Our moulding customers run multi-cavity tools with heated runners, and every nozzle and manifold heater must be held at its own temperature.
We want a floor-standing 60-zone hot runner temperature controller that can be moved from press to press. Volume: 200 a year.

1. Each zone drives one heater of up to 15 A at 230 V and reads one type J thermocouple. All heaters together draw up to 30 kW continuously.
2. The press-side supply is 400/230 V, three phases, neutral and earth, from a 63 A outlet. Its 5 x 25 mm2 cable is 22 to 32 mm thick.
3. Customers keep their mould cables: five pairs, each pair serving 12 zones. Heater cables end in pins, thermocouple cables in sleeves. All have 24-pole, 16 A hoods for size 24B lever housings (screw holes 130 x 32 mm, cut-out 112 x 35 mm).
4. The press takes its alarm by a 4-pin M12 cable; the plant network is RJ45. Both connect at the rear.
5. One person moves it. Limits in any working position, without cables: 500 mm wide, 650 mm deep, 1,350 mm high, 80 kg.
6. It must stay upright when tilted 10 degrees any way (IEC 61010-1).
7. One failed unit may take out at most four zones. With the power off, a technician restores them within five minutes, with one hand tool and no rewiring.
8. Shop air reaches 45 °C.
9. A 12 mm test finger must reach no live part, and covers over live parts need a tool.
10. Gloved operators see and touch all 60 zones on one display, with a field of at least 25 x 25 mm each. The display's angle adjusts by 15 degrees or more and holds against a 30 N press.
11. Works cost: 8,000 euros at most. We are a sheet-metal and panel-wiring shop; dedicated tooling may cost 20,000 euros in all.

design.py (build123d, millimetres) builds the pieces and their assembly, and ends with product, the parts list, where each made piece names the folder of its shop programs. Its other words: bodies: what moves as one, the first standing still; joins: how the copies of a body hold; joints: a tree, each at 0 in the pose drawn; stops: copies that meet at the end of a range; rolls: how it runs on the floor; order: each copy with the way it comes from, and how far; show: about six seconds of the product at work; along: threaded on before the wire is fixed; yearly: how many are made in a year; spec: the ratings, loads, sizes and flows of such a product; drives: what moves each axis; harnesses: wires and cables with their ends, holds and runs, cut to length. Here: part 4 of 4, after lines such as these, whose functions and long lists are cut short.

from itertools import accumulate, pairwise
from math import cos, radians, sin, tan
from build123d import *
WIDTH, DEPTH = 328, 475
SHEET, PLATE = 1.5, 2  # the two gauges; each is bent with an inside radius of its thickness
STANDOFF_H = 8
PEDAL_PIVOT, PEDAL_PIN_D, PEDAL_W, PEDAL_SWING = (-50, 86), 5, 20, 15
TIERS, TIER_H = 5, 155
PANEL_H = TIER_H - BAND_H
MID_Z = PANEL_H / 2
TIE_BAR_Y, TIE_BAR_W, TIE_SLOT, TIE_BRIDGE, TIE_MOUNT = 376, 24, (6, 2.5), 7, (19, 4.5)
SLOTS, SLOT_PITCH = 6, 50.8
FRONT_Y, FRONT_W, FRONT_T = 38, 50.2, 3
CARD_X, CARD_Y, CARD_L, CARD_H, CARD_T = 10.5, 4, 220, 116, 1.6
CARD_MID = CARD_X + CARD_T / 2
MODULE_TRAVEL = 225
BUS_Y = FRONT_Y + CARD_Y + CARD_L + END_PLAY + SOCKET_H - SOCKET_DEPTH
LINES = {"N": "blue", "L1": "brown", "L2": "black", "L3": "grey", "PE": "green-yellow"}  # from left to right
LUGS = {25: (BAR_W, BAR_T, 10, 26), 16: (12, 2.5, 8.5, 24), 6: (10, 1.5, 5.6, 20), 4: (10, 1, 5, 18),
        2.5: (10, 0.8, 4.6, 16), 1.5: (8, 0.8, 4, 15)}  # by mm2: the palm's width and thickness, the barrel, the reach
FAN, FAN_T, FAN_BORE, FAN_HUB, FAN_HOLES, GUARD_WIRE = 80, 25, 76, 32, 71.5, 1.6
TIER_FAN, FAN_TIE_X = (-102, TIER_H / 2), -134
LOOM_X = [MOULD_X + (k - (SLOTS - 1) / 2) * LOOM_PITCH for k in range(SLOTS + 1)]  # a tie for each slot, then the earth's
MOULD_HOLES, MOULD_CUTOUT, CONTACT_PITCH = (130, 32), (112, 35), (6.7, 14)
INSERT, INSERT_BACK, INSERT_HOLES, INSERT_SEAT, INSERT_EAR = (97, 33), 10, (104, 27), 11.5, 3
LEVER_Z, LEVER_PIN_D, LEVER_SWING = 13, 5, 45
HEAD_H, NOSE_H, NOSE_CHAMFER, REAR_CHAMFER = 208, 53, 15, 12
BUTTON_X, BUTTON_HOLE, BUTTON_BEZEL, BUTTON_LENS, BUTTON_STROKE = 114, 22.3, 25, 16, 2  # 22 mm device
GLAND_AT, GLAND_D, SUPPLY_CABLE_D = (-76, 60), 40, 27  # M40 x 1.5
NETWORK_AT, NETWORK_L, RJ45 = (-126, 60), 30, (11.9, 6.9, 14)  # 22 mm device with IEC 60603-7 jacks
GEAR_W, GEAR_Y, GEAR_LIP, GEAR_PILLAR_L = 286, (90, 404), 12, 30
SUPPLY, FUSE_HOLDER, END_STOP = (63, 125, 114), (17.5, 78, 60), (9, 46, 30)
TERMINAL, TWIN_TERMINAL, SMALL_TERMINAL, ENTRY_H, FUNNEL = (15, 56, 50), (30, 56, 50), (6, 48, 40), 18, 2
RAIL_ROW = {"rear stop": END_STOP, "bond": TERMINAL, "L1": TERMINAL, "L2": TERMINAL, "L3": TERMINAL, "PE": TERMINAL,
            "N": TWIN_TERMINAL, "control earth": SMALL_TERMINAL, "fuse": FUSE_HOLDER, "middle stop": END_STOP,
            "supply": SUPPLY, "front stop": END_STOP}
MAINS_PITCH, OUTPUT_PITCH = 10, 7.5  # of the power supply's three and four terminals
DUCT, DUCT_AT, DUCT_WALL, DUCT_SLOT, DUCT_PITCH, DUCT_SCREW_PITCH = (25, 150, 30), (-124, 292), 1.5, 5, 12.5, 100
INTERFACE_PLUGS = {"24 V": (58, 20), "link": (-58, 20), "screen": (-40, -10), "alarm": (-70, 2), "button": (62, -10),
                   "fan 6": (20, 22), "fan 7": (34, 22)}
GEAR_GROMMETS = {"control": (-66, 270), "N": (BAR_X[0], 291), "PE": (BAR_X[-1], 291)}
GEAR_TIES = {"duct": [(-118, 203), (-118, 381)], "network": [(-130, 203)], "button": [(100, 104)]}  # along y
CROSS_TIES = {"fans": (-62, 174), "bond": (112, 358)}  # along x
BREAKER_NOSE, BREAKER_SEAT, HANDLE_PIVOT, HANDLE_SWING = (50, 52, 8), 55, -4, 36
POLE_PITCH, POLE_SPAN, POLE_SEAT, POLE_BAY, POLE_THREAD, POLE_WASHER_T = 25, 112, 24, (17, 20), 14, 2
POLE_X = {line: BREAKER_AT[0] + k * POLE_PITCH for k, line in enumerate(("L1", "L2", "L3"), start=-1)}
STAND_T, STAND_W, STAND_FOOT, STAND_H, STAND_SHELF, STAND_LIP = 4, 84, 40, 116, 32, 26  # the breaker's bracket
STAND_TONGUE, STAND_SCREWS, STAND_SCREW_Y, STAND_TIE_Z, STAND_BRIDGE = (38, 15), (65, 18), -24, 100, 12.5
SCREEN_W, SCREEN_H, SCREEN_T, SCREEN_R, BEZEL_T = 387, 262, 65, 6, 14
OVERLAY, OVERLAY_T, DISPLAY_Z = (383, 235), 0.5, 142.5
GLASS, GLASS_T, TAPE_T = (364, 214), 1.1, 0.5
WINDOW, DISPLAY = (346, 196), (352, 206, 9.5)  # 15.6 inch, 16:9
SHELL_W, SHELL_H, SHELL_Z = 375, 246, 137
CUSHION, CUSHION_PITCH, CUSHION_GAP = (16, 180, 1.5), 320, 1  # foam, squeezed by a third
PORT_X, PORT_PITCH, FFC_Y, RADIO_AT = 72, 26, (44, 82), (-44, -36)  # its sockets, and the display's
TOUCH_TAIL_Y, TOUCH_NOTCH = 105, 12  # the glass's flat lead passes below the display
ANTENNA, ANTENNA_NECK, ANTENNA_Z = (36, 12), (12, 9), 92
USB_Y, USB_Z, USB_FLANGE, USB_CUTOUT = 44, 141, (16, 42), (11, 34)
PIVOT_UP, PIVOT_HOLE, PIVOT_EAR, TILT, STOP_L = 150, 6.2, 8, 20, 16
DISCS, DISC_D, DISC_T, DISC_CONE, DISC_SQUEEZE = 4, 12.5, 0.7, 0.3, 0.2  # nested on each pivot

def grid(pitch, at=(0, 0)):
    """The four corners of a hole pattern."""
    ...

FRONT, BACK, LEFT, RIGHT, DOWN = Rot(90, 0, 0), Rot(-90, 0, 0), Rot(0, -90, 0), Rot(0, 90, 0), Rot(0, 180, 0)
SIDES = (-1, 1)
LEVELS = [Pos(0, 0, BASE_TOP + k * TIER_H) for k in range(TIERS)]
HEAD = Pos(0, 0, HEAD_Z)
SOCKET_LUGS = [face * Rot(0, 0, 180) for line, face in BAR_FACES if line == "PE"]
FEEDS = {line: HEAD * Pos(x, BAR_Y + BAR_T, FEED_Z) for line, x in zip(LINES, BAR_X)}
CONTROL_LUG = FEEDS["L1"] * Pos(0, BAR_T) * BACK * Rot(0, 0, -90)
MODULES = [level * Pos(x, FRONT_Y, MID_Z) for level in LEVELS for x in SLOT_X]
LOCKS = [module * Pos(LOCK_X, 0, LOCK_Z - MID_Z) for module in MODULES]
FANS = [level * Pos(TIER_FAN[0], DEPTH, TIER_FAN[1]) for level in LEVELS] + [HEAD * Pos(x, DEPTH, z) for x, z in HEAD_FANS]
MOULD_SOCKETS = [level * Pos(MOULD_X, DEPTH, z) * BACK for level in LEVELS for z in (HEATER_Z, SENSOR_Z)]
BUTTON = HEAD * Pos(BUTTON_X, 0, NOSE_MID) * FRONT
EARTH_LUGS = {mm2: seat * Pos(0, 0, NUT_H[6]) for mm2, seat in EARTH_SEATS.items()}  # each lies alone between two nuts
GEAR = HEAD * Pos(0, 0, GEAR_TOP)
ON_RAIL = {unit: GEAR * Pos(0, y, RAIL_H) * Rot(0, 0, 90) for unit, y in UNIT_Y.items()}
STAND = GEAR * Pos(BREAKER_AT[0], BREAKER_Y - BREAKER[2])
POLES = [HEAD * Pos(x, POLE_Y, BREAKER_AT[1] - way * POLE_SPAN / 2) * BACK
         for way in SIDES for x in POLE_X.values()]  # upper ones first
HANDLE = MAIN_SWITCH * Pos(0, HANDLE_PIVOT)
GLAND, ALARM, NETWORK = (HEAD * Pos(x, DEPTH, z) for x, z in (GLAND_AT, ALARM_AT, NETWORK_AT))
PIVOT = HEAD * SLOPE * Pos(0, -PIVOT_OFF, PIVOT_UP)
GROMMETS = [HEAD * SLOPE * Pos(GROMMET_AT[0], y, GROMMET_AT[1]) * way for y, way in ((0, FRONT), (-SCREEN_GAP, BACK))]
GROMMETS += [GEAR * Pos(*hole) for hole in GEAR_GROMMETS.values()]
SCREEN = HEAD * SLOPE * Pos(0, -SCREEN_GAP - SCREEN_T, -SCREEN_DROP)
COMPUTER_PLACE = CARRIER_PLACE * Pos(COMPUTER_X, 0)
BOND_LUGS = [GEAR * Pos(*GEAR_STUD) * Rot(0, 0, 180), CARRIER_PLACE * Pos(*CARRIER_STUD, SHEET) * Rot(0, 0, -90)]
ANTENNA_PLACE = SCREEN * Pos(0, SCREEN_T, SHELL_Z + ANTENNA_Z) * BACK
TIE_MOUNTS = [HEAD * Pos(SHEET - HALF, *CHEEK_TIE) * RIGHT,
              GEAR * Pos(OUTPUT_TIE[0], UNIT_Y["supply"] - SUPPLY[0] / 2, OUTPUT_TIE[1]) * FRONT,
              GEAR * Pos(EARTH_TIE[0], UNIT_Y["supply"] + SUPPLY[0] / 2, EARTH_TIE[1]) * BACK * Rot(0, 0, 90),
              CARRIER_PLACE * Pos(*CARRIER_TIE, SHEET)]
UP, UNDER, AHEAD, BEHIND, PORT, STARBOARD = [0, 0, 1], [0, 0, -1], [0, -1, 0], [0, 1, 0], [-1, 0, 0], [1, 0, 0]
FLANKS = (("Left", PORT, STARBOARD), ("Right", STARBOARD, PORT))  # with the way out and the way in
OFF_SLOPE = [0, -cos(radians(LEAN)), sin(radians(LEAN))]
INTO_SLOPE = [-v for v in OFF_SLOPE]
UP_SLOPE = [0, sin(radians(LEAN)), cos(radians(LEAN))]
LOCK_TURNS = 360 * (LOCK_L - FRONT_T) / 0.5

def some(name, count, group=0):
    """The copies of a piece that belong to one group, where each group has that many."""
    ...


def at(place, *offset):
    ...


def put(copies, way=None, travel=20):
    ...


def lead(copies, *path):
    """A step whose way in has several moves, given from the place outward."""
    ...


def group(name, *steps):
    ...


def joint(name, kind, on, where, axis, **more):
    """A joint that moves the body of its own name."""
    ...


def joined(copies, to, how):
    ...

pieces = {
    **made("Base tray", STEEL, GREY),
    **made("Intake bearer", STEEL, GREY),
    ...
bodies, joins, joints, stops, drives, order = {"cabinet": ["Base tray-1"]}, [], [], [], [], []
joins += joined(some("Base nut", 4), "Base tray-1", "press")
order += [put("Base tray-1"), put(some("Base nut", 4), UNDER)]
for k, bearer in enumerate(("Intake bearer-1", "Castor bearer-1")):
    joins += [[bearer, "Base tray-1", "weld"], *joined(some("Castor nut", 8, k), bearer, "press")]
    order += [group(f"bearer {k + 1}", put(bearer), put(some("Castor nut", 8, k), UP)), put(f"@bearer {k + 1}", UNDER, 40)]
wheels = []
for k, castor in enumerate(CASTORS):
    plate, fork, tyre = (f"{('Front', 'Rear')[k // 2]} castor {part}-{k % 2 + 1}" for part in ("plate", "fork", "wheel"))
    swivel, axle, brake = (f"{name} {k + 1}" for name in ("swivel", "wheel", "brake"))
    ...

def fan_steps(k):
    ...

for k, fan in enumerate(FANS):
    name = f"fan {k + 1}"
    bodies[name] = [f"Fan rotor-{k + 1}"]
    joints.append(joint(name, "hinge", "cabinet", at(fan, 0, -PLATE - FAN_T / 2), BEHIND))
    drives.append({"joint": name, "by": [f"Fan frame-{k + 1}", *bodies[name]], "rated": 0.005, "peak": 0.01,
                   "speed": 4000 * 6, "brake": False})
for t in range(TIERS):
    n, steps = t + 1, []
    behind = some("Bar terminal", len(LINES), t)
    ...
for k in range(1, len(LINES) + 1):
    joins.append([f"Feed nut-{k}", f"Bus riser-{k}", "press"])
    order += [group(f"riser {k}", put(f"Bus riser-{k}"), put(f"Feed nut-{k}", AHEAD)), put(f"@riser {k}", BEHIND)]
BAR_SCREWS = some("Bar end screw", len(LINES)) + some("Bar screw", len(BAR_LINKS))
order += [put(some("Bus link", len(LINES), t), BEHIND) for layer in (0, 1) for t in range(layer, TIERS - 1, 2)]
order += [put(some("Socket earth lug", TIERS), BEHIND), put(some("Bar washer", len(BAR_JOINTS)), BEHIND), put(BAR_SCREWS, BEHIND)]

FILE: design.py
# ---- Head: cheeks and wrapper are TIG welded and ground flush.
joins += [*joined(["Left cheek-1", "Right cheek-1"], "Head wrapper-1", "weld"), ["Badge-1", "Head wrapper-1", "glue"],
          *joined(some("Yoke nut", 4) + some("Lid nut", 4) + some("Roof nut", 4), "Head wrapper-1", "press"),
          ["Earth stud-1", "Head rear panel-1", "press"], ["Bond stud-1", "Gear plate-1", "press"],
          *joined(some("Rail nut", 2) + some("Duct nut", 2) + some("Interface standoff", 6), "Gear plate-1", "press"),
          ["Tie mount-1", "Left cheek-1", "glue"], *joined(["Tie mount-2", "Tie mount-3"], "Power supply-1", "glue"),
          ["Duct cover-1", "Wiring duct-1", "snap"], ["Terminal shroud-1", "Breaker-1", "snap"]]
cheeks, covers = [], []
for k, (hand, outward, inward) in enumerate(FLANKS):
    joins += joined(some("Head nut", 3, k) + some("Pillar nut", 2, k), f"{hand} cheek-1", "press")
    joins += joined(some("Cover stud", 2, k), f"{hand} vent cover-1", "press")
    order += [group(f"cheek {k + 1}", put(f"{hand} cheek-1"), put(some("Head nut", 3, k), AHEAD, 10),
                    put(some("Pillar nut", 2, k), UNDER, 10)),
              group(f"cover {k + 1}", put(f"{hand} vent cover-1"), put(some("Cover stud", 2, k), outward))]
    cheeks.append(put(f"@cheek {k + 1}", outward, 50))
    covers += [put(f"@cover {k + 1}", outward, 40), lead(some("Cover nut", 2, k), [30 * v for v in inward], [0, DEPTH, 0])]
RAIL_COPIES = {"bond": "Earth terminal-2", **dict(zip(POLE_X, some("Input terminal", 3))), "PE": "Earth terminal-1",
               "N": "Neutral terminal-1", "control earth": "Control earth terminal-1", "fuse": "Fuse holder-1"}
on_rail = [*RAIL_COPIES.values(), "Power supply-1", *some("End stop", 3)]
joins += joined(on_rail, "DIN rail-1", "snap")
order += [
    group("head", put("Head wrapper-1"), put(some("Yoke nut", 4), INTO_SLOPE, 10),
          put(some("Lid nut", 4) + some("Roof nut", 4), UNDER, 10), *cheeks),
    put("@head", UP, 40),
    *[lead(some("Stack bolt", 2, 2 * TIERS - 2 + k), [0, 0, 25], [x, 0, 0], [0, DEPTH, 0]) for k, x in enumerate((30, -30))],
    put("Badge-1", AHEAD), put(["Button body-1", "Button lens-1"], AHEAD, 50), put("Button nut-1", BEHIND, 40),
    put("Earth washer-1", STARBOARD), put("Earth bolt-1", STARBOARD, 30), put("Earth nut-1", PORT, 30),
    put("Earth bolt lug-1", PORT, 30), put("Earth lock nut-1", PORT),
    put("Grommet-1", OFF_SLOPE), put("Screen yoke-1", OFF_SLOPE), put(some("Yoke screw", 4), OFF_SLOPE),
    *covers, put(some("Cover screw", 4), UP), lead(["Tie mount-1"], [30, 0, 0], [0, DEPTH, 0]),
    lead(some("Gear pillar", 4), [0, 0, 20], [0, DEPTH, 0]),
    # The gear plate is fitted out on the bench, and slides in from the rear.
    group("gear", put("Gear plate-1"), put(some("Rail nut", 2) + some("Duct nut", 2), UNDER),
          put(some("Interface standoff", 6), UNDER), put(some("Grommet", len(GROMMETS))[2:], UP),
          put("Bond stud-1", UNDER), put("Bond lug-1", UP), put("Bond nut-1", UP),
          put("DIN rail-1", UP), put("Wiring duct-1", UP), put(some("Rail screw", 2) + some("Duct screw", 2), UP, 40),
          *[put(unit, UP) for unit in on_rail], put("Tie mount-2", AHEAD), put("Tie mount-3", BEHIND),
          put("Interface board-1", UP), put(some("Interface screw", 6), UP),
          put("Breaker bracket-1", UP), put(some("Bracket screw", 4), UNDER),
          put(["Breaker-1", "Breaker handle-1"], BEHIND, 80), put(some("Breaker screw", 4), BEHIND, 80)),
    lead(["@gear"], [0, 0, GEAR_LIP], [0, DEPTH, 0]), lead(some("Gear plate screw", 4), [0, 0, 60], [0, DEPTH, 0]),
    *[lead([f"{line} feed bar-1"], [0, 50, 0], [0, 0, 2], [0, BUS_Y, 0]) for line in reversed(POLE_X)],
    lead([*some("Feed lug", 2), "Control lug-1"], [0, 40, 0], [0, 0, -MID_Z], [0, BUS_Y, 0]), put(some("Pole lug", 3), BEHIND, 50),
    put(some("Feed washer", len(FEEDS)) + some("Pole washer", len(POLES)), BEHIND, 50),
    put(some("Feed bolt", len(FEEDS)) + some("Pole screw", len(POLES)), BEHIND, 50),
    put("Terminal shroud-1", BEHIND, 40),
    group("head rear", put("Head rear panel-1"), put("Earth stud-1", BEHIND, 30), put("Earth nut-2", AHEAD),
          put("Earth stud lug-1", AHEAD), put("Earth lock nut-2", AHEAD), *fan_steps(TIERS), *fan_steps(TIERS + 1),
          put("Supply gland-1", BEHIND), put("Gland nut-1", AHEAD),
          put("Alarm socket-1", BEHIND), put("Alarm socket nut-1", AHEAD), put("Alarm socket cap-1", BEHIND),
          put("Network socket-1", BEHIND, 40), put("Network socket nut-1", AHEAD, 40)),
    put("@head rear", BEHIND, 90), put(some("Head screw", 6), BEHIND),
]
# The breaker's toggle and the button's return spring are inside the bought units
bodies |= {"breaker": ["Breaker handle-1"], "button": ["Button lens-1"]}
joints += [joint("breaker", "hinge", "cabinet", at(HANDLE), STARBOARD, range=[-HANDLE_SWING, 0],
                 holds_by=["Breaker handle-1", "Breaker-1"]),
           joint("button", "slide", "cabinet", at(BUTTON), BEHIND, range=[0, BUTTON_STROKE])]

# ---- Rear panels of the tiers, from the top down
# A closed lever holds on the pegs of the mould cable's hood, which is no part of the cabinet
for t in reversed(range(TIERS)):
    n, steps = t + 1, []
    for k, use in enumerate(("Heater", "Sensor"), start=2 * t):
        socket, insert, bail = (f"{use} socket{part}-{n}" for part in ("", " insert", " lever"))
        bodies[f"latch {k + 1}"] = [bail]
        joints.append(joint(f"latch {k + 1}", "hinge", "cabinet", at(MOULD_SOCKETS[k], 0, 0, LEVER_Z), STARBOARD,
                            range=[0, LEVER_SWING], holds_by=[bail, socket]))
        steps += [put([socket, insert, bail], BEHIND, 40), put(some("Insert screw", 4, k), BEHIND, 40)]
    steps += [put(some("Socket nut bar", 2, t), AHEAD), put(some("Socket screw", 8, t), BEHIND, 40)]
    order += [group(f"rear {n}", put(f"Tier rear panel-{n}"), *fan_steps(t), *steps),
              put(f"@rear {n}", BEHIND, 40), put(some("Rear screw", 4, t), BEHIND)]

# ---- Modules: each slides out once its screw is out. The triacs are screwed down on thermal paste before they are soldered.
for m, module in enumerate(MODULES):
    n = m + 1
    name, lock = f"module {n}", f"screw {n}"
    triacs, triac_screws, board_screws = some("Triac", 2, m), some("Triac screw", 2, m), some("Board screw", 3, m)
    rests, spacers = some("Board rest", 2, m), some("Shield spacer", 3, m)
    bodies[name] = [f"Module front-{n}", f"Module board-{n}", f"Module shield-{n}", f"Light pipe-{n}", *triacs, *triac_screws,
                    *rests, *spacers, *board_screws]
    bodies[lock] = [f"Retaining screw-{n}"]
    joins += [[f"Light pipe-{n}", f"Module front-{n}", "press"], *joined(triacs, f"Module board-{n}", "solder"),
              *joined(rests, f"Module shield-{n}", "snap")]
    joints += [joint(name, "slide", "cabinet", at(module, CARD_MID, CARD_L / 2), AHEAD, range=[0, MODULE_TRAVEL],
                     comes_out=True, after={lock: LOCK_TURNS}),
               joint(lock, "screw", "cabinet", at(LOCKS[m]), AHEAD, pitch=0.5, range=[0, LOCK_TURNS], comes_out=True)]
    stops.append({"joint": name, "at": 0, "between": [f"Module front-{n}", f"Lower guide plate-{m // SLOTS + 1}"]})
    order += [group(f"shield {n}", put(f"Module shield-{n}"), put(rests, STARBOARD)),
              group(name, put(f"Module front-{n}"), put(f"Light pipe-{n}", BEHIND), put(triacs, PORT, 40),
                    put(triac_screws, PORT, 40), put(f"Module board-{n}", STARBOARD), put(spacers, STARBOARD),
                    put(f"@shield {n}", STARBOARD), put(board_screws, STARBOARD)),
              put(f"@{name}", AHEAD, MODULE_TRAVEL + FRONT_Y)]
order.append(put(some("Retaining screw", len(MODULES)), AHEAD, 40))

# ---- Screen: it tilts on two friction pivots. Each stack of discs presses with 2.4 kN, which holds 8.9 N m in all
# against the screen's own 2.6 N m. Screw and nut turn with the bracket, on the thrust washer, and so stay tight.
bodies["screen"] = [
    "Screen bezel-1", "Glass tape-1", "Touch glass-1", "Front overlay-1", "Display-1", "Display carrier-1", "Processor board-1",
    "Screen shell-1", "USB socket-1", "Grommet-2", "Screen bracket-1", *some("Screen pillar", 4), *some("Processor standoff", 4),
    *some("Processor screw", 4), *some("Shell screw", 4), *some("VESA nut", 4), *some("VESA screw", 4),
    *some("Display cushion", 2), "Tie mount-4", "Antenna-1", "Antenna nut-1", "Bond stud-2", "Bond lug-2", "Bond nut-2",
    *some("Disc spring", 2 * DISCS), *some("Pivot screw", 2), *some("Pivot nut", 2)]
joins += [*joined(["Screen bezel-1", "Touch glass-1"], "Glass tape-1", "glue"),
          *joined(["Screen bezel-1", "Touch glass-1"], "Front overlay-1", "glue"), ["USB socket-1", "Screen shell-1", "snap"],
          *joined([*some("Display cushion", 2), "Tie mount-4"], "Display carrier-1", "glue"),
          *joined([*some("Processor standoff", 4), "Bond stud-2"], "Display carrier-1", "press"),
          *joined(some("VESA nut", 4), "Screen shell-1", "press")]
joints.append(joint("screen", "hinge", "cabinet", at(PIVOT), PORT, range=[0, TILT],
                    holds_by=["Friction washer-1", "Screen bracket-1"]))
stops += [{"joint": "screen", "at": angle, "between": ["Screen bracket-1", "Screen yoke-1"]} for angle in (0, TILT)]
order += [
    group("carrier", put("Display carrier-1"), put(some("Processor standoff", 4), OFF_SLOPE),
          put(some("Display cushion", 2), OFF_SLOPE), put("Tie mount-4", INTO_SLOPE),
          put("Bond stud-2", OFF_SLOPE), put("Bond lug-2", INTO_SLOPE), put("Bond nut-2", INTO_SLOPE),
          put("Processor board-1", INTO_SLOPE), put(some("Processor screw", 4), INTO_SLOPE)),
    group("shell", put("Screen shell-1"), put(some("VESA nut", 4), OFF_SLOPE), put("Grommet-2", INTO_SLOPE),
          put("USB socket-1", STARBOARD, 30), put("Antenna-1", INTO_SLOPE), put("Antenna nut-1", OFF_SLOPE)),
    group("screen", put("Screen bezel-1"), put("Glass tape-1", OFF_SLOPE), put("Touch glass-1", OFF_SLOPE),
          put("Front overlay-1", OFF_SLOPE), put("Display-1", INTO_SLOPE), put("@carrier", INTO_SLOPE),
          put(some("Screen pillar", 4), INTO_SLOPE),
          put("@shell", INTO_SLOPE, 70), put(some("Shell screw", 4), INTO_SLOPE),
          put("Screen bracket-1", INTO_SLOPE), put(some("VESA screw", 4), INTO_SLOPE)),
    put("@screen", OFF_SLOPE, 60), put(some("Friction washer", 2), UP_SLOPE, 40),
]
for k, (_, outward, inward) in enumerate(FLANKS):
    order += [*(put(disc, outward) for disc in some("Disc spring", DISCS, k)), put(f"Pivot screw-{k + 1}", outward, 30)]
    order += [lead([f"{piece}-{k + 1}"], [23 * v for v in inward], [120 * v for v in UP_SLOPE])
              for piece in ("Thrust washer", "Pivot nut")]
order += [lead(["Duct cover-1"], [0, 0, 70], [30, 0, 0], [0, 0, HEAD_H]), put("Service lid-1", UP), put(some("Lid screw", 4), UP)]

# ================================================================ Wiring
# Mains, 400/230 V, 50 A a phase: supply cable, input terminals, 63 A breaker, feed bars, busbars, bus boards.
# Two modules of each tier hang on each phase, and all sixty zones share the supply's 34.5 kW.
# Heaters, 230 V, 15 A a zone: the module's fuses, relay and triac, its heater terminal, the tier's heater socket.
# Thermocouples, type J: the tier's sensor socket, the slot's sensor terminal, the module's amplifier.
# Controls, 24 V, 10 A: L1 behind the breaker, the 4 A fuse, the power supply, then the interface board, which fuses
# the screen (1.2 A), the head fans (0.15 A each) and the link that runs down the bus boards (3.75 A, with RS-485).
# Each tier's fan hangs on its bus board; the button and the alarm socket hang on the interface board.
# The processor board serves the display, the touch glass, the USB and network sockets and the antenna.
# Earth: from the earth terminals to the earth bolt, the head's rear panel, the power supply's case and its 0 V, and the
# earth bar; from that bar to each bus board and heater socket; and from the gear plate across the tilt to the screen.
# The other panels and covers are bonded by their screws and rivets, whose seats are left bare.
def end(copy, by, where, out, **more):
    return {"on": copy, "by": by, "at": where, "out": out, **more}


def tie(copy, where, along=BEHIND):
    return {"tie": copy, "at": where, "along": along}


def loom(name, after, first, *way, cover=None, **conductors):
    """A harness of one run: an end, then free lengths, ties and points in turn, then the other end."""
    holds = {f"t{k}": item for k, item in enumerate(way[:-1]) if isinstance(item, dict)}
    run = ["a", *(f"t{k}" if isinstance(item, dict) else item for k, item in enumerate(way[:-1])), "b"]
    return {"name": name, "after": after, "ends": {"a": first, "b": way[-1]}, "holds": holds,
            "runs": [{"via": run, "cover": cover} if cover else run], **conductors}


def pin_to_pin(size, amps, colours):
    return [[net, f"a.{k}", f"b.{k}", f"{size} {colour}", amps] for k, (net, colour) in enumerate(colours.items(), start=1)]


def main_wire(line):
    return pin_to_pin("25 mm2", 0 if line == "PE" else LINE_AMPS, {line: LINES[line]})


def earth_wire(size):
    return pin_to_pin(size, 0, {"PE": LINES["PE"]})


def between(first, second, wires):
    """The wires of a plain loom, led between two ends of a branched harness."""
    return [[net, first + a[1:], second + b[1:], *rest] for net, a, b, *rest in wires]


def on_bus(t, plug):
    return {"board": f"Bus board-{t + 1}", "ref": BUS_REFS[plug]}


def on_interface(plug):
    return {"board": "Interface board-1", "ref": INTERFACE_REFS[plug]}


def fan_end(k):
    return end(f"Fan frame-{k + 1}", "lead", at(FANS[k], 12 - FAN / 2, -PLATE - FAN_T, 4 - FAN / 2), AHEAD)


def data_pair(first="a", second="b"):
    """RS-485."""
    return {"kind": "2x0.22 twisted pair cable", "d": 3, "from": first, "to": second,
            "cores": [["A", "3", "3", "white", 0.05], ["B", "4", "4", "blue", 0.05]]}


def link(supply, first="a", second="b"):
    """24 V and data for the tiers."""
    return {"wires": between(first, second, pin_to_pin("AWG20", LINK_AMPS, {supply: "red", "GND": "black"})),
            "cables": [data_pair(first, second)]}


def rail_end(unit, out, way=0):
    """way: the rear (1) or the front (-1) clamp of the twin terminal."""
    width, length, _ = RAIL_ROW[unit]
    return end(RAIL_COPIES[unit], "ferrule", at(ON_RAIL[unit], way * width / 4, out[0] * (FUNNEL - length / 2), ENTRY_H), out)


def lug_end(on, lug, place, mm2, stud, out):
    _, _, barrel, reach = LUGS[mm2]
    return end(on, f"ring M{stud}", at(place, 0, -reach, barrel / 2), out, drawn=lug, mm2=mm2)


def supply_end(out, pitch, places_back=0):
    entry = at(ON_RAIL["supply"], places_back * pitch, out[0] * (2 - SUPPLY[1] / 2), SUPPLY[2] + 5)
    return end("Power supply-1", "ferrule", entry, out, row=BEHIND, pitch=pitch)


def gear_tie(lane, k=0, d=4.4):
    place, along = (CROSS_TIES[lane], STARBOARD) if lane in CROSS_TIES else (GEAR_TIES[lane][k], BEHIND)
    return tie("Gear plate-1", at(GEAR, *place, d / 2), along)


def mount_tie(k, d, along):
    return tie(f"Tie mount-{k + 1}", at(TIE_MOUNTS[k], 0, 0, TIE_MOUNT[1] + d / 2), along)


def through_duct(lane):
    return [at(GEAR, GEAR_TIES[lane][0][0], DUCT_AT[1] + way * (DUCT[1] / 2 - 5), 7) for way in SIDES]


LINE_AMPS, ZONE_AMPS, CONTROL_AMPS, LINK_AMPS, SCREEN_AMPS, FAN_AMPS = 50, 15, 1.3, 3.75, 1.2, 0.15
BUS_REFS = {**{(use, slot): f"J{first + slot}" for use, first in (("Card", 1), ("Heater", 11), ("Sensor", 21))
               for slot in range(SLOTS)},
            **{plug: f"J{n}" for n, plug in enumerate((*LINES, "link in", "link out", "fan"), start=31)}}
INTERFACE_REFS = {plug: f"J{n}" for n, plug in enumerate(INTERFACE_PLUGS, start=1)}
FAN_WIRES = pin_to_pin("AWG24", FAN_AMPS, {"FAN_24V": "red", "GND": "black"})
MOULD_LOOMS = (("Heater", 5, {"H": "brown", "R": "blue"}), ("Sensor", 3, {"TCP": "black", "TCN": "white"}))
ZONE_POLES = ((1, 2), (4, 3))  # a slot's second zone lies mirrored to its first
TO_TIE_BAR, TO_PANEL = (120, 104, 94, 94, 104, 120), (148, 145, 143, 143, 145, 148)  # free lengths, slot by slot
LOOP_Y, LOOP_Z = 418, (58, 96)  # the slack that lets a rear panel come off
BARS_DONE, GEAR_DONE = "Bar screw-1", "Pole screw-1"
harnesses = []

# ---- Tiers: heaters below, thermocouples above
for t, level in enumerate(LEVELS):
    for slot in range(SLOTS):
        m = t * SLOTS + slot
        for k, (use, radius, legs) in enumerate(MOULD_LOOMS):
            contacts = MOULD_SOCKETS[2 * t + k] * Pos((2 * slot + 1 - SLOTS) * CONTACT_PITCH[0], 0, -INSERT_BACK)
            pin_places = {str(pin): at(contacts, *xy) for pin, xy in zip(sum(ZONE_POLES, ()), grid(CONTACT_PITCH))}
            pairs = [[(f"{leg}{zone}", pin, colour) for pin, (leg, colour) in zip(poles, legs.items())]
                     for zone, poles in enumerate(ZONE_POLES, start=2 * slot + 1)]
            if use == "Heater":
                conductors = {"wires": [[net, f"a.{pin}", f"b.{pin}", f"AWG12 {colour} 600 V", ZONE_AMPS]
                                        for pair in pairs for net, pin, colour in pair]}
            else:
                conductors = {"cables": [{"kind": "2x0.22 twisted type J thermocouple cable", "d": 3.2, "from": "a", "to": "b",
                                          "cores": [[net, str(pin), str(pin), colour, 0.001] for net, pin, colour in pair]}
                                         for pair in pairs]}
            held = at(level, LOOM_X[slot], TIE_BAR_Y, MID_Z + SIDES[k] * (MID_Z - SHEET - PLATE - radius))
            loop = at(level, (held[0] + at(contacts)[0]) / 2, LOOP_Y, LOOP_Z[k])
            harnesses.append(loom(
                f"{use}s {2 * m + 1} and {2 * m + 2}", BARS_DONE, on_bus(t, (use, slot)) | {"by": "spring"},
                TO_TIE_BAR[slot], tie(f"Tie bar-{2 * t + k + 1}", held), TO_PANEL[slot], loop,
                end(f"{use} socket insert-{t + 1}", "ferrule", at(contacts), AHEAD, pins=pin_places), cover="ties", **conductors))
    lower_bar = f"Tie bar-{2 * t + 1}"
    on_bar = lug_end(BAR_SCREWS[(t + 1) * len(LINES) - 1], f"Socket earth lug-{t + 1}", SOCKET_LUGS[t], 4, 5, UNDER)
    socket_earth = end(f"Heater socket insert-{t + 1}", "ferrule",
                       at(MOULD_SOCKETS[2 * t], INSERT[0] / 2 - 3, 0, -INSERT_BACK), AHEAD)
    harnesses += [
        loom(f"Fan {t + 1}", BARS_DONE, on_bus(t, "fan"), 132, tie(lower_bar, at(level, FAN_TIE_X, TIE_BAR_Y, SHEET + PLATE + 1.5)),
             132, fan_end(t), cover="twisted", wires=FAN_WIRES),
        loom(f"Socket earth {t + 1}", BARS_DONE, on_bar, 116,
             tie(lower_bar, at(level, LOOM_X[-1], TIE_BAR_Y, SHEET + PLATE + 2.2)), 150, socket_earth, wires=earth_wire("4 mm2"))]
    if t:
        harnesses.append(loom(f"Link {t}", BARS_DONE, on_bus(t, "link out"), 125, on_bus(t - 1, "link in"),
                              cover="ties", **link("+24V")))

# ---- Mains. What stays connected when the breaker is off has a second sleeve.
# The supply's earth core has the most slack, so that it is the last to be pulled out.
SLEEVES = {line: f"{colour} sleeve" for line, colour in LINES.items() if line != "PE"}
CORE_LENGTHS = {"N": 134, "L1": 76, "L2": 90, "L3": 104, "PE": 142}
harnesses.append({
    "name": "Supply", "after": "Head screw-1",
    "ends": {"mains": {"by": "open", "at": at(GLAND, 0, 90), "out": AHEAD},
             "strip": {"by": "strip", "at": at(GLAND, 0, -60), "along": AHEAD},
             **{line: rail_end(line, PORT, way=int(line == "N")) for line in LINES}},
    "holds": {"gland": {"by": "Supply gland-1", "at": at(GLAND, 0, 10), "along": AHEAD}},
    "runs": [["mains", 81, "gland", 71, "strip"], ["strip", CORE_LENGTHS["PE"], "PE"],
             *({"via": ["strip", CORE_LENGTHS[line], line], "cover": sleeve} for line, sleeve in SLEEVES.items())],
    "cables": [{"kind": "5x25 cable", "d": SUPPLY_CABLE_D, "from": "mains", "to": "strip",
                "cores": [[line, str(k), str(k), colour, main_wire(line)[0][-1]]
                          for k, (line, colour) in enumerate(LINES.items(), start=1)]}],
    "wires": [[line, f"strip.{k}", f"{line}.1", *main_wire(line)[0][3:]] for k, line in enumerate(LINES, start=1)]})
for k, (line, length) in enumerate(zip(POLE_X, (96, 108, 135))):
    on_lip = at(STAND, (k - 1) * POLE_PITCH, -STAND_SHELF - 4.8, STAND_TIE_Z)
    harnesses.append(loom(f"{line} to breaker", GEAR_DONE, rail_end(line, STARBOARD), length,
                          tie("Breaker bracket-1", on_lip, UP), 130,
                          lug_end(f"Pole screw-{k + 1}", f"Pole lug-{k + 1}", POLES[k], 25, 8, UP),
                          cover=SLEEVES[line], wires=main_wire(line)))
harnesses += [
    loom("N to bar", GEAR_DONE, rail_end("N", PORT, way=-1), 80, lug_end("Feed bolt-1", "Feed lug-1", FEEDS["N"] * BACK, 25, 5, UP),
         cover=SLEEVES["N"], wires=main_wire("N")),
    loom("Earth to bar", GEAR_DONE, rail_end("PE", STARBOARD), 110,
         lug_end(f"Feed bolt-{len(FEEDS)}", "Feed lug-2", FEEDS["PE"] * BACK, 25, 5, UP), wires=main_wire("PE")),
    loom("Earth to bolt", GEAR_DONE, rail_end("bond", STARBOARD), 91, gear_tie("bond", d=7.6), 104,
         lug_end("Earth bolt-1", "Earth bolt lug-1", EARTH_LUGS[16], 16, 6, AHEAD), wires=earth_wire("16 mm2")),
    loom("Panel earth", GEAR_DONE, rail_end("bond", PORT), 148,
         lug_end("Earth stud-1", "Earth stud lug-1", EARTH_LUGS[6], 6, 6, UP), wires=earth_wire("6 mm2")),
    loom("Control line", GEAR_DONE, lug_end("Feed bolt-2", "Control lug-1", CONTROL_LUG, 2.5, 5, PORT), 98,
         at(GEAR, *GEAR_GROMMETS["control"]), rail_end("fuse", PORT),
         cover=SLEEVES["L1"], wires=pin_to_pin("2.5 mm2", CONTROL_AMPS, {"L1": LINES["L1"]})),
    {"name": "Control mains", "after": GEAR_DONE,
     "ends": {"l": rail_end("fuse", STARBOARD), "n": rail_end("N", STARBOARD, way=-1), "pe": rail_end("control earth", STARBOARD),
              "supply": supply_end(STARBOARD, MAINS_PITCH)},
     "holds": {"join": {"at": at(GEAR, 78, 250, 70), "along": [0, -0.4, 0.9]}},
     "runs": [["l", 66, "join"], ["n", 86, "join"], ["pe", 82, "join"], {"via": ["join", 80, "supply"], "cover": "ties"}],
     "wires": [["LF", "l.1", "supply.1", "2.5 mm2 brown", CONTROL_AMPS], ["N", "n.1", "supply.2", "2.5 mm2 blue", CONTROL_AMPS],
               ["PE", "pe.1", "supply.3", "2.5 mm2 green-yellow"]]},
]

# ---- 24 V and signals keep to the front and the left of the gear plate.
ALARM_WIRES = pin_to_pin("AWG24", 1, {"ALARM": "brown", "COMMON": "white", "STANDBY": "blue", "GND": "black"})
OVER_SUPPLY = at(HEAD, -98, 414, 88)  # a fan's lead arches clear of the supply cable
TIER_LINK = link("LINK_24V>+24V", "link", "bus")
harnesses += [
    loom("24 V", GEAR_DONE, supply_end(PORT, OUTPUT_PITCH), 90, mount_tie(1, 6, STARBOARD), 112, on_interface("24 V"),
         cover="twisted", wires=pin_to_pin("1.5 mm2", 10, {"+24V": "red", "GND": "black"})),
    loom("0 V earth", GEAR_DONE, supply_end(PORT, OUTPUT_PITCH, 1.5), 78, mount_tie(2, 3, UNDER), 76,
         rail_end("control earth", PORT), wires=pin_to_pin("1.5 mm2", 0, {"GND>PE": LINES["PE"]})),
    loom("Button", GEAR_DONE, on_interface("button"), 118, gear_tie("button"), 76,
         end("Button body-1", "solder", at(BUTTON, 0, 0, -34), BEHIND, row=STARBOARD, pitch=3.5), cover="sleeve",
         wires=pin_to_pin("AWG24", 0.05, {"CTRL_24V": "red", "START": "white", "LAMP": "yellow", "GND": "black"})),
    {"name": "Link, fans and alarm", "after": GEAR_DONE,
     "ends": {**{plug: on_interface(plug) | {"keyed": "label"} for plug in ("link", "fan 6", "fan 7", "alarm")},
              "bus": on_bus(TIERS - 1, "link in"), "left": fan_end(TIERS), "right": fan_end(TIERS + 1),
              "socket": end("Alarm socket-1", "lead", at(ALARM, 0, -10), AHEAD)},
     "holds": {"fans": gear_tie("fans"), "front": gear_tie("duct", d=7), "rear": gear_tie("duct", 1, d=7),
               "tier": tie(f"Tie bar-{2 * TIERS}", at(LEVELS[-1], FAN_TIE_X, TIE_BAR_Y, PANEL_H - SHEET - PLATE - 2.6))},
     "runs": [{"via": ["fan 6", 60, "fans"], "cover": "twisted"}, {"via": ["fan 7", 73, "fans"], "cover": "twisted"},
              {"via": ["fans", 76, "front"], "cover": "ties"}, {"via": ["alarm", 92, "front"], "cover": "sleeve"},
              ["link", 84, "front"], {"via": ["front", 180, *through_duct("duct"), "rear"], "in": "Wiring duct-1"},
              {"via": ["rear", 138, "socket"], "cover": "sleeve"}, {"via": ["rear", 138, "left"], "cover": "twisted"},
              {"via": ["rear", 148, OVER_SUPPLY, "right"], "cover": "twisted"},
              {"via": ["rear", 138, at(GEAR, -112, 410, 6), at(HEAD, -112, 430, 10), "tier", 100, "bus"], "cover": "ties"}],
     "wires": [*TIER_LINK["wires"], *between("fan 6", "left", FAN_WIRES), *between("fan 7", "right", FAN_WIRES),
               *between("alarm", "socket", ALARM_WIRES)],
     "cables": TIER_LINK["cables"]},
]

# ---- Screen. Its harness is tied on both sides of the tilt, and slides in the two grommets.
PROCESSOR = COMPUTER_PLACE * Pos(0, 0, STANDOFF_H + CARD_T)


def on_processor(by, place, out, **more):
    return end("Processor board-1", by, at(PROCESSOR, *place), out, **more)


def flat_cable(ways, amps):
    return [{"kind": f"FFC {ways}-way 0.5 pitch", "from": "a", "to": "b", "amps": amps}]


SCREEN_OPEN = "@carrier"
SCREEN_FEED = {"kind": "2x0.5 cable", "d": 4.6, "from": "a", "to": "b",
               "cores": [["SCREEN_24V", "1", "1", "red", SCREEN_AMPS], ["GND", "2", "2", "black", SCREEN_AMPS]]}

harnesses += [
    {"name": "Screen", "after": "Pivot nut-2",
     "ends": {"a": on_interface("screen") | {"keyed": "label"},
              "b": on_processor("Micro-Fit 2x2", (-PORT_X, 0, 7), PORT, row=UP_SLOPE, after=SCREEN_OPEN),
              "socket": end("Network socket-1", "RJ45", at(NETWORK, 0, -NETWORK_L), AHEAD, row=STARBOARD, fitted_in_place=True),
              "port": on_processor("RJ45", (-PORT_X, PORT_PITCH, 7), PORT, row=UP_SLOPE, after=SCREEN_OPEN),
              "gear earth": lug_end("Bond stud-1", "Bond lug-1", BOND_LUGS[0], 1.5, 4, BEHIND),
              "screen earth": lug_end("Bond stud-2", "Bond lug-2", BOND_LUGS[1], 1.5, 4, PORT) | {"after": SCREEN_OPEN}},
     "holds": {"carrier": mount_tie(3, 9.5, PORT) | {"after": SCREEN_OPEN}, "cheek": mount_tie(0, 9.5, UNDER),
               "plate": gear_tie("network")},
     "runs": [["b", 60, "carrier"], ["port", 40, "carrier"], ["screen earth", 86, "carrier"], ["cheek", 92, "gear earth"],
              {"via": ["carrier", 182, at(GROMMETS[1]), at(GROMMETS[0]), "cheek"], "cover": "braid"},
              {"via": ["cheek", 100, "a"], "cover": "ties"}, ["cheek", 105, "plate"],
              {"via": ["plate", 228, *through_duct("network"), "socket"], "in": "Wiring duct-1"}],
     "wires": between("gear earth", "screen earth", earth_wire("1.5 mm2")),
     "cables": [SCREEN_FEED, data_pair(), {"kind": "Cat6 slim patch cable", "d": 3.8, "from": "socket", "to": "port", "amps": 0.05}]},
    loom("USB", SCREEN_OPEN, on_processor("lead", (PORT_X, PORT_PITCH, 7), STARBOARD), 88,
         end("USB socket-1", "lead", at(SCREEN, SHELL_W / 2 - 20, USB_Y, USB_Z), PORT),
         cables=[{"kind": "USB cable", "d": 3.5, "from": "a", "to": "b", "amps": 1}]),
    loom("Antenna", SCREEN_OPEN, on_processor("U.FL", (*RADIO_AT, 3), INTO_SLOPE, exit=UP_SLOPE), 100,
         end("Antenna-1", "lead", at(ANTENNA_PLACE, 0, 0, -ANTENNA_NECK[1]), OFF_SLOPE),
         cables=[{"kind": "coax", "d": 1.13, "from": "a", "to": "b", "amps": 0.05}]),
    loom("Display", SCREEN_OPEN, on_processor("FFC 40", (0, -FFC_Y[0], 5), INTO_SLOPE, row=STARBOARD), 60,
         end("Display-1", "FFC 40", at(COMPUTER_PLACE, 0, -FFC_Y[1], -CUSHION_GAP), INTO_SLOPE, row=STARBOARD),
         cables=flat_cable(40, 0.4)),
    loom("Touch", SCREEN_OPEN, on_processor("FFC 10", (0, FFC_Y[0], 5), INTO_SLOPE, row=STARBOARD), 100,
         end("Touch glass-1", "lead", at(COMPUTER_PLACE, 0, TOUCH_TAIL_Y, OVERLAY_T + GLASS_T - BEZEL_T), INTO_SLOPE, row=STARBOARD),
         cables=flat_cable(10, 0.05)),
]

SHOWN = 22
product = {
    "name": "Hot runner temperature controller, 60 zones",
    "yearly": 200,
    "pieces": pieces,
    "bodies": bodies,
    "joins": joins,
    "joints": joints,
    "stops": stops,
    "drives": drives,
    "rolls": {"along": AHEAD, "wheels": wheels},
    "harnesses": harnesses,
    "order": order,
    "show": [
        {"move": {"roll": -200}, "seconds": 1},
        {"move": {"brake 1": PEDAL_SWING, "brake 2": PEDAL_SWING, "breaker": -HANDLE_SWING}, "seconds": 0.4},
        {"move": {f"screw {SHOWN}": LOCK_TURNS}, "seconds": 0.4},
        {"move": {f"module {SHOWN}": 180}, "seconds": 1},
        {"move": {f"module {SHOWN}": 0}, "seconds": 1},
        {"move": {f"screw {SHOWN}": 0, **{f"latch {k + 1}": LEVER_SWING for k in range(2 * TIERS)}}, "seconds": 0.4},
        {"move": {"breaker": 0, "button": BUTTON_STROKE}, "seconds": 0.4},
        {"light": True, "move": {"button": 0, "screen": TILT}, "seconds": 1},
        {"move": {"screen": 0, **{drive["joint"]: 1440 for drive in drives}}, "seconds": 1.4, "steady": True},
    ],
    "spec": {
        "grams": 66000,
        "size": [SCREEN_W, None, 1206],
        "volts": 400,
        "watts": 34500,
        "ip": 20,
        "mates": [["Head wrapper-1", "22 hole", at(BUTTON), AHEAD], ["Head rear panel-1", "22 hole", at(NETWORK), BEHIND],
                  ["Alarm socket-1", "M12 male"], ["Screen shell-1", "VESA 100"]],
        "loads": [{"on": "Touch glass-1", "newtons": 30, "way": INTO_SLOPE, "at": at(SCREEN, 0, 0, DISPLAY_Z + WINDOW[1] / 2)},
                  {"on": "Card socket-2", "newtons": 60, "way": BEHIND}],
    },
}
